**Hand-over after visit: idler for air-conditioning belts**

The customer distributes car replacement parts and wants a tensioner with a V-groove pulley wheel for the belt that drives the air-conditioning compressor. Worn units are replaced by one mechanic with ordinary spanners. They want 50,000 a year, each boxed as one assembled unit, at no more than €6 ex works.

**What it fits**
- Belt: AV 13 to ISO 2790. The belt maker wants an effective diameter of at least 75 mm.
- The engine's bracket is reused. It is a steel plate 4 to 5 mm thick with a slot 10.5 mm wide, along which the wheel's centre must travel 30 mm.
- The belt's middle plane runs 14.5 mm in front of the plate.
- Behind the plate, at one end of the slot, stands a lug with a plain 9 mm hole. The hole runs parallel to the slot, 9.5 mm behind the plate's rear face. The lug's outer face is 85 mm from the wheel's centre with the belt slack and 55 mm with it tight.
- Free space is a 100 mm circle round the wheel's centre, reaching 45 mm in front of the plate and 20 mm behind it. Only towards the lug may anything pass outside the circle.

**What it must do**
- Take 600 N from the belt at 35 m/s, for 3,000 hours.
- Let the mechanic change the setting by no more than 1.5 mm a turn. The setting must hold by itself until it is locked.
- Weigh no more than 550 g, because the bracket shakes with the engine.
- Work from -25 to 110 °C in splash, grit and road salt, and show no red rust after 72 hours of salt spray to ISO 9227.

**Who makes it**

We are a mid-sized maker of engine replacement parts, with machining, presses, cold forming, welding, moulding and assembly. Foundries, heat treaters, platers, and bearing, rubber and fastener suppliers are within a day's drive.

---

## What the belt and the bracket ask

The groove follows from AV 13: 12.7 mm effective width, 36° between the flanks, and at least 13.75 mm of depth below the effective diameter.

- **Wedging.** Without friction, 600 N pushes each flank sideways with 600 / (2 × tan 18°) = 920 N, at every turn.
- **Speed.** On an effective diameter of 83 mm, 35 m/s is 35 / (π × 0.083) = 134 turns a second, or 8,050 rpm.
- **Locking.** A nut at 40 N m on an M10 thread clamps with about 40 / (0.2 × 0.010) = 20 kN. At friction 0.1, one face of the bracket then holds 2 kN against the belt's 600 N.

So 20 kN must reach the bracket without passing through the balls.

## A wheel that the belt tries to split

| Wheel | Result |
|---|---|
| Turned from bar | An 87 × 25 mm blank weighs 1.2 kg and about 0.9 kg becomes swarf; too dear for €6 |
| Cast iron, 5 mm walls | About 380 g, which takes the unit to about 590 g; over the limit |
| Two pressings, welded web to web | About 300 g, little waste; chosen |

The strip is 2.6 mm thick, the most that the rim's bead can be rolled from. I estimate a stress range of about 47 MPa at the weld's toe. Bending stress goes with 1/t², so 2.3 mm strip would see about 60 MPa, and 1.8 mm strip about 100 MPa, too much for a weld that is loaded at every turn.

The webs meet on a flat land 3.1 mm wide. A laser weld with filler wire, at least 4.5 mm in throat, fills the groove's root up to 55 mm diameter. That leaves 14 mm of depth. The weld's toe is shot-peened, because cracks would start there.

Each rim is rolled into a 6.5 mm bead, which stiffens the flank's free edge and hides the cut edge. The wheel is 87 mm across and 25.2 mm wide.

## A bearing between hub and groove

The bearing sits centred on the groove's plane, so the belt's pull does not tilt it.

| Bearing | Result |
|---|---|
| 6201, bore 12 | Leaves 0.75 mm of wall on a spigot bored 10.5 for the axle |
| 6202, 15 × 35 × 11 | Leaves 2.2 mm of spigot wall and the 3.1 mm land; chosen |
| 6203, 40 outside | Shrinks the land to about 0.6 mm; a larger wheel would restore it, but adds mass |

This also settles the wheel's size. At the belt maker's minimum of 75 mm, the web would lose 4 mm of radius and the land would vanish.

The life is (7.7 / 0.6)³ = 2,110 million turns, or 4,370 hours at 8,050 rpm. Nitrile seals are near their limit at 110 °C, so the bearing has acrylic rubber seals and grease for 150 °C.

The seat is bored to 34.99 JS7. With 8 µm of zinc it grips the outer ring by 0.003 to 0.039 mm. The press fit uses up internal clearance, so I order class C4. A lip in the rear half stops the ring, and six stakes on the front hub hold it.

## Drawing the wheel along the slot

An eye bolt with a nut outside the lug would work, but it needs a forged eye and a pin. Instead I tap the axle's head crosswise, and a standard M8 bolt through the lug draws it along.

- One turn moves the wheel 1.25 mm. The lead angle is about 3°, below the friction angle of 5.7° at friction 0.1, so the thread holds itself.
- With the belt slack, the bolt must reach 85 + 7 mm to fill the head's thread, so 90 mm is too short. With the belt tight, a 100 mm bolt stands 45 mm past the wheel's centre, while 110 mm would leave the 50 mm radius. The length is therefore 100 mm.
- The bolt's 17 mm flange clears the plate by 1 mm.
- A nylon strip along the thread, from 35 to 95 mm below the flange, keeps the bolt from rattling loose at every setting. Tightening it to 6 N m after the nut would pull with about 3.8 kN, close to the 4 kN that both bracket faces hold at friction 0.1. With an oiled thread (torque factor 0.15 instead of 0.2) it would pull with 5 kN, and the axle could slip and overtighten the belt.

Under the head, a neck 10.1 mm across flats rides in the slot and stops the axle turning.

## Clamping 20 kN past the balls

The force runs through nut, split washer, cover, collar, inner ring, sleeve and bracket to the axle's head. The spigots of sleeve and collar fill 10 of the bearing's 11 mm, so the nut clamps the ring and not the spigots. Both have 0.012 to 0.038 mm of play in the ring after plating, so a mechanic can assemble them by hand.

The axle carries 20,000 / 61.2 mm² = 330 MPa in its thread, about half the yield of class 8.8. Its shank is 42.5 mm long. With a 5 mm plate and the split washer still at its free height of 5 mm, stack and nut take 42.2 mm, so the nut starts easily.

In the box there is no plate, and the neck sits in a pocket in the sleeve.

## Keeping grit out

A fixed cover, 60 mm across, hooks its edge 5.1 mm behind the front rim's face. Its closest running gap is 1.5 mm, at the hub. On the other side, the bracket and the bearing's seal do this work.

## Pieces and processes

| Piece | Material | Process | What that asks of the shape |
|---|---|---|---|
| Wheel halves | S355 strip, cold-forming grade, 2.6 mm | Blank, draw, restrike, pierce; weld, bore, curl, peen, zinc | One thickness, a radius at each bend, 0.25 mm a side to bore |
| Dust cover | The same grade, 1.2 mm | Blank, draw, pierce, tumble, zinc | Sloping recess wall, no undercut |
| Sleeve | C10C | Cold form, pierce, turn the seat, zinc | Thick wall, lead-in |
| Collar | 23MnB4 | Cold form, pierce, harden, grind, zinc | Small radius at the shoulder |
| Axle | 23MnB4, class 8.8 | Head, trim, roll thread, drill, tap, harden, zinc | No undercut along the axis, a flat for the drill |

Pressing and cold forming repay their tools at 50,000 a year and serve the price. Bearing, M10 nut, split washer and M8 flange bolt are bought as standard parts.

## Order of assembly

1. Weld the halves on a mandrel. Bore the seat and curl the rims. Plug the seat, shot-peen the weld's toe and take the plug out, then plate the wheel, seat included.
2. Press the bearing in from the front, on its outer ring, down to the lip. Stake the hub.
3. Put sleeve, wheel and collar on the axle. Brush engine-bay wax, of a grade that does not run at 110 °C, over the stakes and the bare edges of the bearing's rings, front and rear; sleeve and collar keep it off the clamped faces. Add cover and split washer, then the nut.
4. Screw in the M8 bolt.

On the car, the 20 mm behind the plate is too little to bring in an axle 59.5 mm long, so the bracket comes off the engine first. The axle goes through the slot from behind, the stack is rebuilt in front, with any wax wiped off the clamped faces, and the bracket is refitted. The mechanic sets the belt with the M8 bolt and locks the nut. The bolt is not tightened afterwards; its nylon strip holds it.

## Check against the brief

| Target | Verdict |
|---|---|
| AV 13 groove | Met: 12.7 mm, 36°, 14 mm deep at the filled root |
| Effective diameter at least 75 mm | Met: 83 mm |
| Belt plane 14.5 mm from the plate | Met: 9 mm of sleeve and half the bearing |
| 100 mm circle | Met: wheel 87 mm; bolt tip at most 45 mm from the centre |
| 45 mm in front, 20 mm behind | Met: 38.5 mm with a 4 mm plate; 18 mm at the bolt's flange |
| 30 mm of travel, lug at 85 to 55 mm | Met, with full thread in the head at both ends |
| At most 1.5 mm a turn, holds itself | Met: 1.25 mm |
| Ordinary spanners | Partly met: 14 and 12 mm, and the M8 bolt needs no set torque, but the nut's 40 N m needs a torque wrench. Before release, a trial must show that the nut holds when tightened by feel |
| 600 N | To be tested on a belt rig |
| 3,000 hours at 35 m/s | Bearing's rolling fatigue met by calculation: 4,370 hours. Its grease life at 110 °C and 8,050 rpm is not shown; the supplier must work it out. The weld needs a fatigue sum for 1,450 million turns, then a test |
| 550 g | Met: about 515 g with the weld |
| -25 to 110 °C, splash and grit | To be tested, with water and grit thrown at both sides of the bearing |
| 72 hours of salt spray | To be tested: the bearing's rings have no zinc and would rust first, so engine-bay wax covers their bare edges |
| €6 | Not costed; pressings, cold forming and standard parts serve it, but suppliers' prices, tools and labour must be added up before release |

Weak spots that stay open:
- The weld's toe depends on the filled root, so the 55 mm diameter is gauged on every lot. If it cracks, the wheel can burst at 8,050 rpm. Its margin at 47 MPa is not shown yet: before release, a fatigue sum and the rig must show that it is safe.
- If seat and bearing both fall at their tight limits, no internal clearance is left. A tighter seat would make this common. Either the seat's tolerance must narrow or the bearing go to class C5; a sum of the clearance left when hot must decide which.
- The stakes are struck after plating and may crack the zinc there. The wax goes over them too, and the salt spray must show that this is enough.
- Across the slot, only about 90 mm² of the sleeve's rear face bears, at about 220 MPa. Any settling there lowers the clamp force, and the split washer keeps only a small part of it. One face needs 6 kN to hold 600 N at friction 0.1. The force left after settling must be worked out and measured; if it falls short, the sleeve needs a larger rear face.

design.py (build123d, millimetres) builds the pieces and their assembly, and ends with product, the parts list, where each made piece names the folder of its shop programs. Its other words: bodies: what moves as one, the first standing still; joins: how the copies of a body hold; joints: a tree, each at 0 in the pose drawn; after: joints that move first; stops: copies that meet at the end of a range; order: each copy with the way it comes from, and how far; show: about six seconds of the product at work; stands: false if it is held, hung or bolted down; mounted: what a wall, door or bench holds; set: formed after fitting; comes_out: pulls right out; part_of: the larger machine; carries: the load of its use; yearly: how many are made in a year; spec: the ratings, loads, sizes and flows of such a product; tolerances: datums, sizes and fits that matter, by piece.

FILE: design.py
from math import cos, radians, sin, tan

from build123d import *


# Along the axle, z counts from the groove's middle plane toward the nut.
UP = (Align.CENTER, Align.CENTER, Align.MIN)

# Ball bearing 6202-2RS to ISO 15
BEARING_BORE, BEARING_D, BEARING_W, BEARING_CORNER = 15, 35, 11, 0.6
INNER_RING_D, SEAL_D, SEAL_RECESS, SEAL_GAP = 21.4, 30.5, 0.3, 0.1

# Wheel: two pressings, web to web; the groove is ISO 2790 section AV 13.
# Thick high-strength strip and a wide web, because the belt wedges the flanks apart at every turn.
WHEEL_D = 87
WHEEL_T = 2.6  # the most that the rim's bead can be rolled from
EFFECTIVE_D, GROOVE_W, GROOVE_ANGLE = 83, 12.7, 36
FLANK_DEPTH = 14.2
ROOT_ANGLE = 45  # from the web up to the flank
BEND_R = 1.2  # inside the restruck bends
RIM_R = 3.25
CURL_ANGLE = 200  # rolled on from the rim's widest circle
CUP_D, REAR_CUP, FRONT_CUP = 34.5, 5.3, 6.8  # inside the hubs as drawn, and their depths
SEAT_D = BEARING_D - 0.01  # with 8 um of zinc, 0.003 to 0.039 tight on the outer ring, between N7 and P7
LIP_D = 31  # the rear cup's floor stops the outer ring
HUB_END, HUB_LEAD_IN = 7, 0.3  # of the open front hub
STAKES, STAKE_W, STAKE_REACH, STAKE_T = 6, 4, 1.5, 0.8

# Dust cover: high-strength pressing strip, because the nut's whole force passes through its floor
COVER_D = 60
COVER_T = 1.2
FLOOR_D, MOUTH_D, RECESS = 36.5, 43.5, 3.3
SKIRT_H = 5.5
COVER_BEND_R = 1

# Sleeve and collar carry the inner ring and slide on the axle
BUSH_D, BUSH_EDGE_R = 21, 0.4
BUSH_BORE = 10.5  # ISO 273 fine clearance for M10, in the cover too
JOURNAL_D = BEARING_BORE - 0.045  # with 8 um of zinc, 0.012 to 0.038 of play in the inner ring
SLEEVE_L, JOURNAL_L = 9, 7  # stops 1 short of the collar, so that the nut clamps the inner ring
COLLAR_L, PILOT_L = 3, 3  # the pilot keeps the collar from dishing under the nut
SHOULDER_R = 0.5  # clears the bearing's corners, in the wheel too
POCKET_D, POCKET_DEPTH = 14.5, 4.5  # takes the axle's neck
LEAD_IN = 0.5

# Axle, from the face of its head; the die's small radius under the head is left out
AXLE_D, AXLE_PITCH = 10, 1.25
AXLE_L, TIP_CHAMFER = 42.5, 0.8
THREAD_L = 23
HEAD_D, HEAD_FLATS, HEAD_H, HEAD_EDGE = 20, 14, 17, 1
CROSS_DEPTH = 9.5  # keeps the bolt's flange and a socket clear of the bracket
NECK_D, NECK_FLATS, NECK_H, NECK_TAPER = 13.5, 10.1, 3, 1.2  # guides in the bracket's 10.5 slot

# Nut, JIS B 1181 small series
NUT_FLATS, NUT_H, NUT_TURN = 14, 8, 14

# Split washer, JIS B 1251: 5 high when free; drawn flat, as under the tightened nut
WASHER_D, WASHER_BORE, WASHER_T, WASHER_EDGE_R = 18.4, 10.2, 2.5, 0.5
SPLIT_W, SPLIT_SLANT, SPLIT_TURN = 0.8, 30, 85

# Adjusting bolt, head to JIS B 1189
BOLT_D, BOLT_PITCH, BOLT_L = 8, 1.25, 100
BOLT_FLATS, BOLT_HEAD_H = 12, 8
FLANGE_D, FLANGE_T = 17, 1.2  # bears on the bracket's lug
BOLT_SLANT = 34.5
BOLT_REACH = 42.5  # from the axle's centre line to the flange

# The stack
HEAD_Z = -BEARING_W / 2 - SLEEVE_L
BOLT_Z = HEAD_Z - CROSS_DEPTH
COVER_Z = BEARING_W / 2 + COLLAR_L
WASHER_Z = COVER_Z + COVER_T
NUT_Z = WASHER_Z + WASHER_T


def make_dish(depth, curl):
    """A wheel half before it is pierced: hub cup, web, flank and rolled rim. The web lies on z = 0."""
    lean, mid = radians(GROOVE_ANGLE / 2), WHEEL_T / 2

    def flank(r):
        return r, GROOVE_W / 2 + mid / cos(lean) + (r - EFFECTIVE_D / 2) * tan(lean)

    knee = flank(EFFECTIVE_D / 2 - FLANK_DEPTH - mid * sin(lean))
    rim = flank(WHEEL_D / 2 - RIM_R + (RIM_R - mid) * sin(lean))
    web_r = knee[0] - (knee[1] - mid) / tan(radians(ROOT_ANGLE))
    cup_r, cup_z = CUP_D / 2 + mid, depth + mid
    with BuildPart() as dish:
        with BuildSketch(Plane.XZ):
            with BuildLine():
                FilletPolyline((0, cup_z), (cup_r, cup_z), (cup_r, mid), (web_r, mid), knee, rim, radius=BEND_R + mid)
                JernArc(rim, (cos(lean), sin(lean)), RIM_R - mid, 90 - GROOVE_ANGLE / 2 + curl)
            trace(line_width=WHEEL_T)
        revolve(axis=Axis.Z)
    return dish.part


def make_rear_half(curl=CURL_ANGLE):
    with BuildPart() as half:
        add(make_dish(REAR_CUP, curl))
        Hole(LIP_D / 2)
        with BuildSketch(Plane.XZ) as seat:
            Rectangle(SEAT_D / 2, BEARING_W / 2, align=Align.MIN)
            fillet(seat.vertices().group_by(Axis.Y)[-1].sort_by(Axis.X)[-1], SHOULDER_R)
        revolve(axis=Axis.Z, mode=Mode.SUBTRACT)
    return half.part


def make_open_half(curl):
    """The front half, ready for the bearing."""
    with BuildPart() as half:
        add(make_dish(FRONT_CUP, curl))
        with Locations((0, 0, HUB_END)):
            Cylinder(CUP_D / 2 + 2 * WHEEL_T, FRONT_CUP, align=UP, mode=Mode.SUBTRACT)
            CounterSinkHole(SEAT_D / 2, SEAT_D / 2 + HUB_LEAD_IN, counter_sink_angle=90)
    return half.part


def make_front_half():
    """Each stake pushes the hub's end down and in, over the outer ring."""
    with BuildPart() as half:
        add(make_open_half(CURL_ANGLE))
        with BuildSketch(Plane.XY.offset(BEARING_W / 2)):
            with PolarLocations(SEAT_D / 2, STAKES):
                Rectangle(2 * STAKE_REACH, STAKE_W)
        extrude(amount=STAKE_T)
        with BuildSketch(Plane.XY.offset(BEARING_W / 2 + STAKE_T)):
            with PolarLocations(SEAT_D / 2, STAKES):
                Rectangle(2 * WHEEL_T, STAKE_W)
        extrude(amount=WHEEL_T, mode=Mode.SUBTRACT)
    return half.part


def make_cover(hole=BUSH_BORE, skirt=SKIRT_H):
    """The back of its floor lies on z = 0."""
    mid = COVER_T / 2
    edge_r, top = COVER_D / 2 - mid, RECESS + mid
    with BuildPart() as cover:
        with BuildSketch(Plane.XZ):
            with BuildLine():
                FilletPolyline((hole / 2, mid), (FLOOR_D / 2, mid), (MOUTH_D / 2, top), (edge_r, top), (edge_r, top + mid - skirt), radius=COVER_BEND_R + mid)
            trace(line_width=COVER_T)
        revolve(axis=Axis.Z)
    return cover.part


def make_bush(length, spigot):
    """A stepped bush; its shoulder lies on z = 0 and its spigot points up."""
    with BuildPart() as bush:
        with BuildSketch():
            Circle(BUSH_D / 2)
        extrude(amount=-length)
        Cylinder(JOURNAL_D / 2, spigot, align=UP)
        fillet(bush.edges().filter_by_position(Axis.Z, 0, 0).sort_by(SortBy.RADIUS)[0], SHOULDER_R)
        chamfer(bush.edges().group_by(Axis.Z)[-1], LEAD_IN)
        fillet(bush.edges().group_by(Axis.Z)[0], BUSH_EDGE_R)
        Hole(BUSH_BORE / 2)
    return bush.part


def make_sleeve():
    with BuildPart() as sleeve:
        add(make_bush(SLEEVE_L, JOURNAL_L))
        with Locations((0, 0, -SLEEVE_L)):
            Cylinder(POCKET_D / 2, POCKET_DEPTH, align=UP, mode=Mode.SUBTRACT)
    return sleeve.part


def make_collar():
    return make_bush(COLLAR_L, PILOT_L)


def make_axle():
    """The head bears on z = 0; the adjusting bolt runs along x."""
    with BuildPart() as axle:
        with BuildSketch():
            Circle(HEAD_D / 2)
        extrude(amount=-HEAD_H)
        chamfer(axle.edges().group_by(Axis.Z)[0], HEAD_EDGE)
        Box(HEAD_FLATS, 2 * HEAD_D, 3 * HEAD_H, mode=Mode.INTERSECT)
        with BuildPart():
            Cylinder(NECK_D / 2, NECK_H, align=UP)
            with Locations((0, 0, NECK_H)):
                Cone(NECK_D / 2, AXLE_D / 2, NECK_TAPER, align=UP)
            Box(NECK_FLATS, NECK_FLATS, AXLE_L, mode=Mode.INTERSECT)
        Cylinder(AXLE_D / 2, AXLE_L, align=UP)
        chamfer(axle.edges().group_by(Axis.Z)[-1], TIP_CHAMFER)
        with Locations(Location((HEAD_FLATS / 2, 0, -CROSS_DEPTH), (0, 90, 0))):
            CounterSinkHole(BOLT_D / 2, BOLT_D / 2 + LEAD_IN, counter_sink_angle=90)
    return axle.part


def make_inner_ring():
    with BuildPart() as ring:
        Cylinder(INNER_RING_D / 2, BEARING_W, align=UP)
        Hole(BEARING_BORE / 2)
        fillet(ring.edges().filter_by(GeomType.CIRCLE).sort_by(SortBy.RADIUS)[:2], BEARING_CORNER)
    return ring.part


def make_outer_ring():
    """With the balls and both seals."""
    with BuildPart() as ring:
        Cylinder(BEARING_D / 2, BEARING_W, align=UP)
        fillet(ring.edges().filter_by(GeomType.CIRCLE), BEARING_CORNER)
        Hole(INNER_RING_D / 2 + SEAL_GAP)
        with Locations((0, 0, 0), (0, 0, BEARING_W - SEAL_RECESS)):
            Cylinder(SEAL_D / 2, SEAL_RECESS, align=UP, mode=Mode.SUBTRACT)
    return ring.part


def make_split_washer():
    with BuildPart() as washer:
        Cylinder(WASHER_D / 2, WASHER_T, align=UP)
        fillet(washer.edges().filter_by(GeomType.CIRCLE), WASHER_EDGE_R)
        Hole(WASHER_BORE / 2)
        with Locations(Location((WASHER_D / 2, 0, WASHER_T / 2), (SPLIT_SLANT, 0, 0))):
            Box(WASHER_D / 2, SPLIT_W, 4 * WASHER_T, mode=Mode.SUBTRACT)
    return washer.part


def make_hexagon(flats, height):
    """A hexagon with its corners turned off at 30 degrees."""
    face_r, outer_r = 0.48 * flats, 0.6 * flats
    drop = (outer_r - face_r) * tan(radians(30))
    with BuildPart() as hexagon:
        with BuildSketch():
            RegularPolygon(flats / 2, 6, major_radius=False)
        extrude(amount=height)
        with BuildSketch(Plane.XZ):
            Polygon((0, 0), (face_r, 0), (outer_r, drop), (outer_r, height - drop), (face_r, height), (0, height), align=None)
        revolve(axis=Axis.Z, mode=Mode.INTERSECT)
    return hexagon.part


def make_nut():
    with BuildPart() as nut:
        add(make_hexagon(NUT_FLATS, NUT_H))
        Hole(AXLE_D / 2)
        chamfer(nut.edges().filter_by(GeomType.CIRCLE).sort_by(SortBy.RADIUS)[:2], LEAD_IN)
    return nut.part


def make_adjusting_bolt():
    with BuildPart() as bolt:
        with BuildSketch():
            Circle(BOLT_D / 2)
        extrude(amount=-BOLT_L)
        chamfer(bolt.edges().group_by(Axis.Z)[0], TIP_CHAMFER)
        add(make_hexagon(BOLT_FLATS, BOLT_HEAD_H))
        Cylinder(FLANGE_D / 2, FLANGE_T, align=UP)
        with Locations((0, 0, FLANGE_T)):
            Cone(FLANGE_D / 2, BOLT_D / 2, FLANGE_T, align=UP)
    return bolt.part


HUB = Pos(0, 0, WHEEL_D / 2) * Rot(90, 0, 0)
SLIDER = HUB * Rot(0, 0, BOLT_SLANT)

if __name__ == "__main__":
    assembly = Compound(children=[
        SLIDER * Pos(0, 0, HEAD_Z) * make_axle(),  # Axle-1
        HUB * Pos(0, 0, -BEARING_W / 2) * make_sleeve(),  # Sleeve-1
        HUB * Rot(180, 0, 0) * make_rear_half(),  # Rear wheel half-1
        HUB * make_front_half(),  # Front wheel half-1
        HUB * Pos(0, 0, -BEARING_W / 2) * make_inner_ring(),  # Bearing inner ring-1
        HUB * Pos(0, 0, -BEARING_W / 2) * make_outer_ring(),  # Bearing outer ring-1
        HUB * Pos(0, 0, BEARING_W / 2) * Rot(180, 0, 0) * make_collar(),  # Collar-1
        HUB * Pos(0, 0, COVER_Z) * make_cover(),  # Dust cover-1
        HUB * Pos(0, 0, WASHER_Z) * Rot(0, 0, SPLIT_TURN) * make_split_washer(),  # Split lock washer-1
        HUB * Pos(0, 0, NUT_Z) * Rot(0, 0, NUT_TURN) * make_nut(),  # Nut-1
        SLIDER * Pos(BOLT_REACH, 0, BOLT_Z) * Rot(0, 90, 0) * make_adjusting_bolt(),  # Adjusting bolt-1
    ])

CENTRE, FRONT, BACK = [0, 0, WHEEL_D / 2], [0, -1, 0], [0, 1, 0]
CROSS_HOLE = [0, -BOLT_Z, WHEEL_D / 2]
ALONG_BOLT = [cos(radians(BOLT_SLANT)), 0, sin(radians(BOLT_SLANT))]
BOLT_DEG, NUT_DEG = 360 / BOLT_PITCH, 360 / AXLE_PITCH  # degrees to a millimetre
DRAWN_IN = (HEAD_FLATS / 2 - BOLT_REACH) * BOLT_DEG  # 35.5 mm of stroke
BOLT_OUT = (BOLT_L - BOLT_REACH + HEAD_FLATS / 2) * BOLT_DEG
NUT_OFF = (HEAD_Z + AXLE_L - NUT_Z) * NUT_DEG
SLACKENED = 270  # degrees of the nut; the split washer still presses
BELT_LOAD, CLAMP_LOAD = 600, 20000  # newtons; the nut is tightened to 40 N m
BEARING = ["Bearing inner ring-1", "Bearing outer ring-1"]
BEARING_UNIT = {"bought": "ball bearing 6202-2RS C4, 15 x 35 x 11, acrylic rubber seals, polyurea grease for 150 C", "material": "bearing steel 100Cr6"}
SEAT = {"at": [SEAT_D / 2, 0, BEARING_W / 3], "size": "JS7", "ra": 0.8}
JOURNAL = {"at": [JOURNAL_D / 2, 0, PILOT_L / 2], "size": "js7", "ra": 0.8}

product = {
    "name": "V-belt tensioner pulley for a car engine",
    "yearly": 50000,
    "pieces": {
        # Wheel and cover are of cold-forming strip S355MC, which folds round a quarter of its thickness
        # The welded wheel takes its 8 um of zinc after the rims are curled, and before the bearing goes in
        "Rear wheel half": {"folder": "rear_half", "material": "structural steel S355", "finish": "zinc steel"},
        "Front wheel half": {"folder": "front_half", "material": "structural steel S355", "finish": "zinc steel", "set": True},
        "Dust cover": {"folder": "cover", "material": "structural steel S355", "finish": "zinc steel"},
        "Sleeve": {"folder": "sleeve", "material": "cold-heading steel C10C", "finish": "zinc steel"},
        "Collar": {"folder": "collar", "material": "bolt steel 23MnB4", "finish": "zinc steel"},
        "Axle": {"folder": "axle", "material": "bolt steel 23MnB4", "finish": "zinc steel", "threads": [
            {"male": True, "d": AXLE_D, "pitch": AXLE_PITCH, "from": [0, 0, AXLE_L - THREAD_L], "to": [0, 0, AXLE_L - TIP_CHAMFER]},
            {"male": False, "d": BOLT_D, "pitch": BOLT_PITCH, "from": [-HEAD_FLATS / 2, 0, -CROSS_DEPTH], "to": [HEAD_FLATS / 2, 0, -CROSS_DEPTH]}]},
        "Bearing inner ring": {**BEARING_UNIT, "grams": 13},
        "Bearing outer ring": {**BEARING_UNIT, "grams": 32},
        "Split lock washer": {"bought": "spring lock washer M10, JIS B 1251, 10.2 x 18.4 x 2.5", "material": "spring steel", "finish": "zinc steel", "grams": 3.5},
        "Nut": {"bought": "hexagon nut M10 x 1.25, JIS B 1181 small series, class 8, zinc plated", "material": "steel, class 8", "finish": "zinc steel", "grams": 6,
                "threads": [{"male": False, "d": AXLE_D, "pitch": AXLE_PITCH, "from": [0, 0, 0], "to": [0, 0, NUT_H]}]},
        "Adjusting bolt": {"bought": "hex flange bolt M8 x 100, fully threaded, head to JIS B 1189, class 8.8, zinc plated, nylon locking strip from 35 to 95 below the flange", "material": "steel, class 8.8", "finish": "zinc steel", "grams": 40,
                           "threads": [{"male": True, "d": BOLT_D, "pitch": BOLT_PITCH, "from": [0, 0, 0], "to": [0, 0, -BOLT_L]}]},
    },
    "bodies": {
        "axle": ["Axle-1"],
        "wheel": ["Rear wheel half-1", "Front wheel half-1", "Bearing outer ring-1"],
        "adjuster": ["Adjusting bolt-1"],
        "nut": ["Nut-1"],
    },
    "joins": [
        # Centred on a mandrel and laser welded all round, to a throat of 4.5 or more. Filler wire builds the groove's root
        # up to 55 across, which leaves it 14 deep and ties the flanks above their bends; the bead is not drawn
        # The weld's toe is shot-peened once the rims are curled
        ["Rear wheel half-1", "Front wheel half-1", "weld"],
        ["Bearing outer ring-1", "Rear wheel half-1", "press"],
        ["Bearing outer ring-1", "Front wheel half-1", "press"],
        ["Front wheel half-1", "Bearing outer ring-1", "stake"],
    ],
    "joints": [
        {"name": "spin", "type": "hinge", "on": "axle", "moves": "wheel", "at": CENTRE, "axis": FRONT},
        # On the engine the bolt turns in the bracket's lug, and the axle travels along the slot
        {"name": "tension", "type": "screw", "on": "axle", "moves": "adjuster", "at": CROSS_HOLE, "axis": ALONG_BOLT,
         "pitch": BOLT_PITCH, "range": [DRAWN_IN, BOLT_OUT], "after": {"lock": SLACKENED}, "comes_out": True},
        {"name": "lock", "type": "screw", "on": "axle", "moves": "nut", "at": CENTRE, "axis": FRONT,
         "pitch": AXLE_PITCH, "range": [0, NUT_OFF], "comes_out": True},
    ],
    "stops": [
        # Off the engine the flange meets the axle's head; on it the slot's ends stop the travel
        {"joint": "tension", "at": DRAWN_IN, "between": ["Adjusting bolt-1", "Axle-1"]},
        {"joint": "lock", "at": 0, "between": ["Nut-1", "Split lock washer-1"]},
    ],
    "order": [
        {"group": "wheel", "steps": [
            {"put": ["Rear wheel half-1"]},
            {"put": ["Front wheel half-1"], "from": FRONT, "travel": 20},
            {"put": BEARING, "from": FRONT, "travel": 30}]},
        {"put": ["Axle-1"]},
        {"put": ["Sleeve-1"], "from": FRONT, "travel": 50},
        {"put": ["@wheel"], "from": FRONT, "travel": 50},
        {"put": ["Collar-1"], "from": FRONT, "travel": 30},
        {"put": ["Dust cover-1"], "from": FRONT, "travel": 30},
        {"put": ["Split lock washer-1"], "from": FRONT, "travel": 25},
        {"put": ["Nut-1"], "from": FRONT, "travel": 25},
        {"put": ["Adjusting bolt-1"], "from": ALONG_BOLT, "travel": BOLT_L + 10},
    ],
    "show": [
        {"move": {"lock": SLACKENED}, "seconds": 0.7},
        {"move": {"tension": DRAWN_IN / 2}, "seconds": 2},
        {"move": {"lock": 0}, "seconds": 0.7},
        {"move": {"spin": 1440}, "seconds": 2.6, "steady": True},
    ],
    "carries": [{"on": ["Rear wheel half-1", "Front wheel half-1"], "newtons": BELT_LOAD, "way": [-v for v in ALONG_BOLT]}],
    "spec": {
        "use": "vehicle", "celsius": [-30, 120], "rpm": 10000, "grams": 511,
        # Drawing the axle against the belt's 600 N takes 1 N m; the drag of the bolt's nylon strip adds no pull
        "loads": [{"joint": "tension", "newton_metres": 1}, {"on": "Split lock washer-1", "newtons": CLAMP_LOAD, "way": BACK, "at": [0, -NUT_Z, WHEEL_D / 2]}],
    },
    "tolerances": {  # before plating
        "Rear wheel half": {"features": [SEAT]},
        "Front wheel half": {"features": [SEAT]},
        "Sleeve": {"features": [JOURNAL]},
        "Collar": {"features": [JOURNAL]},
    },
    "stands": False,
    "mounted": ["Sleeve-1"],  # the bracket is clamped between the sleeve and the axle's head
    "part_of": "air-conditioning belt drive of a car engine, on its slotted bracket",
}
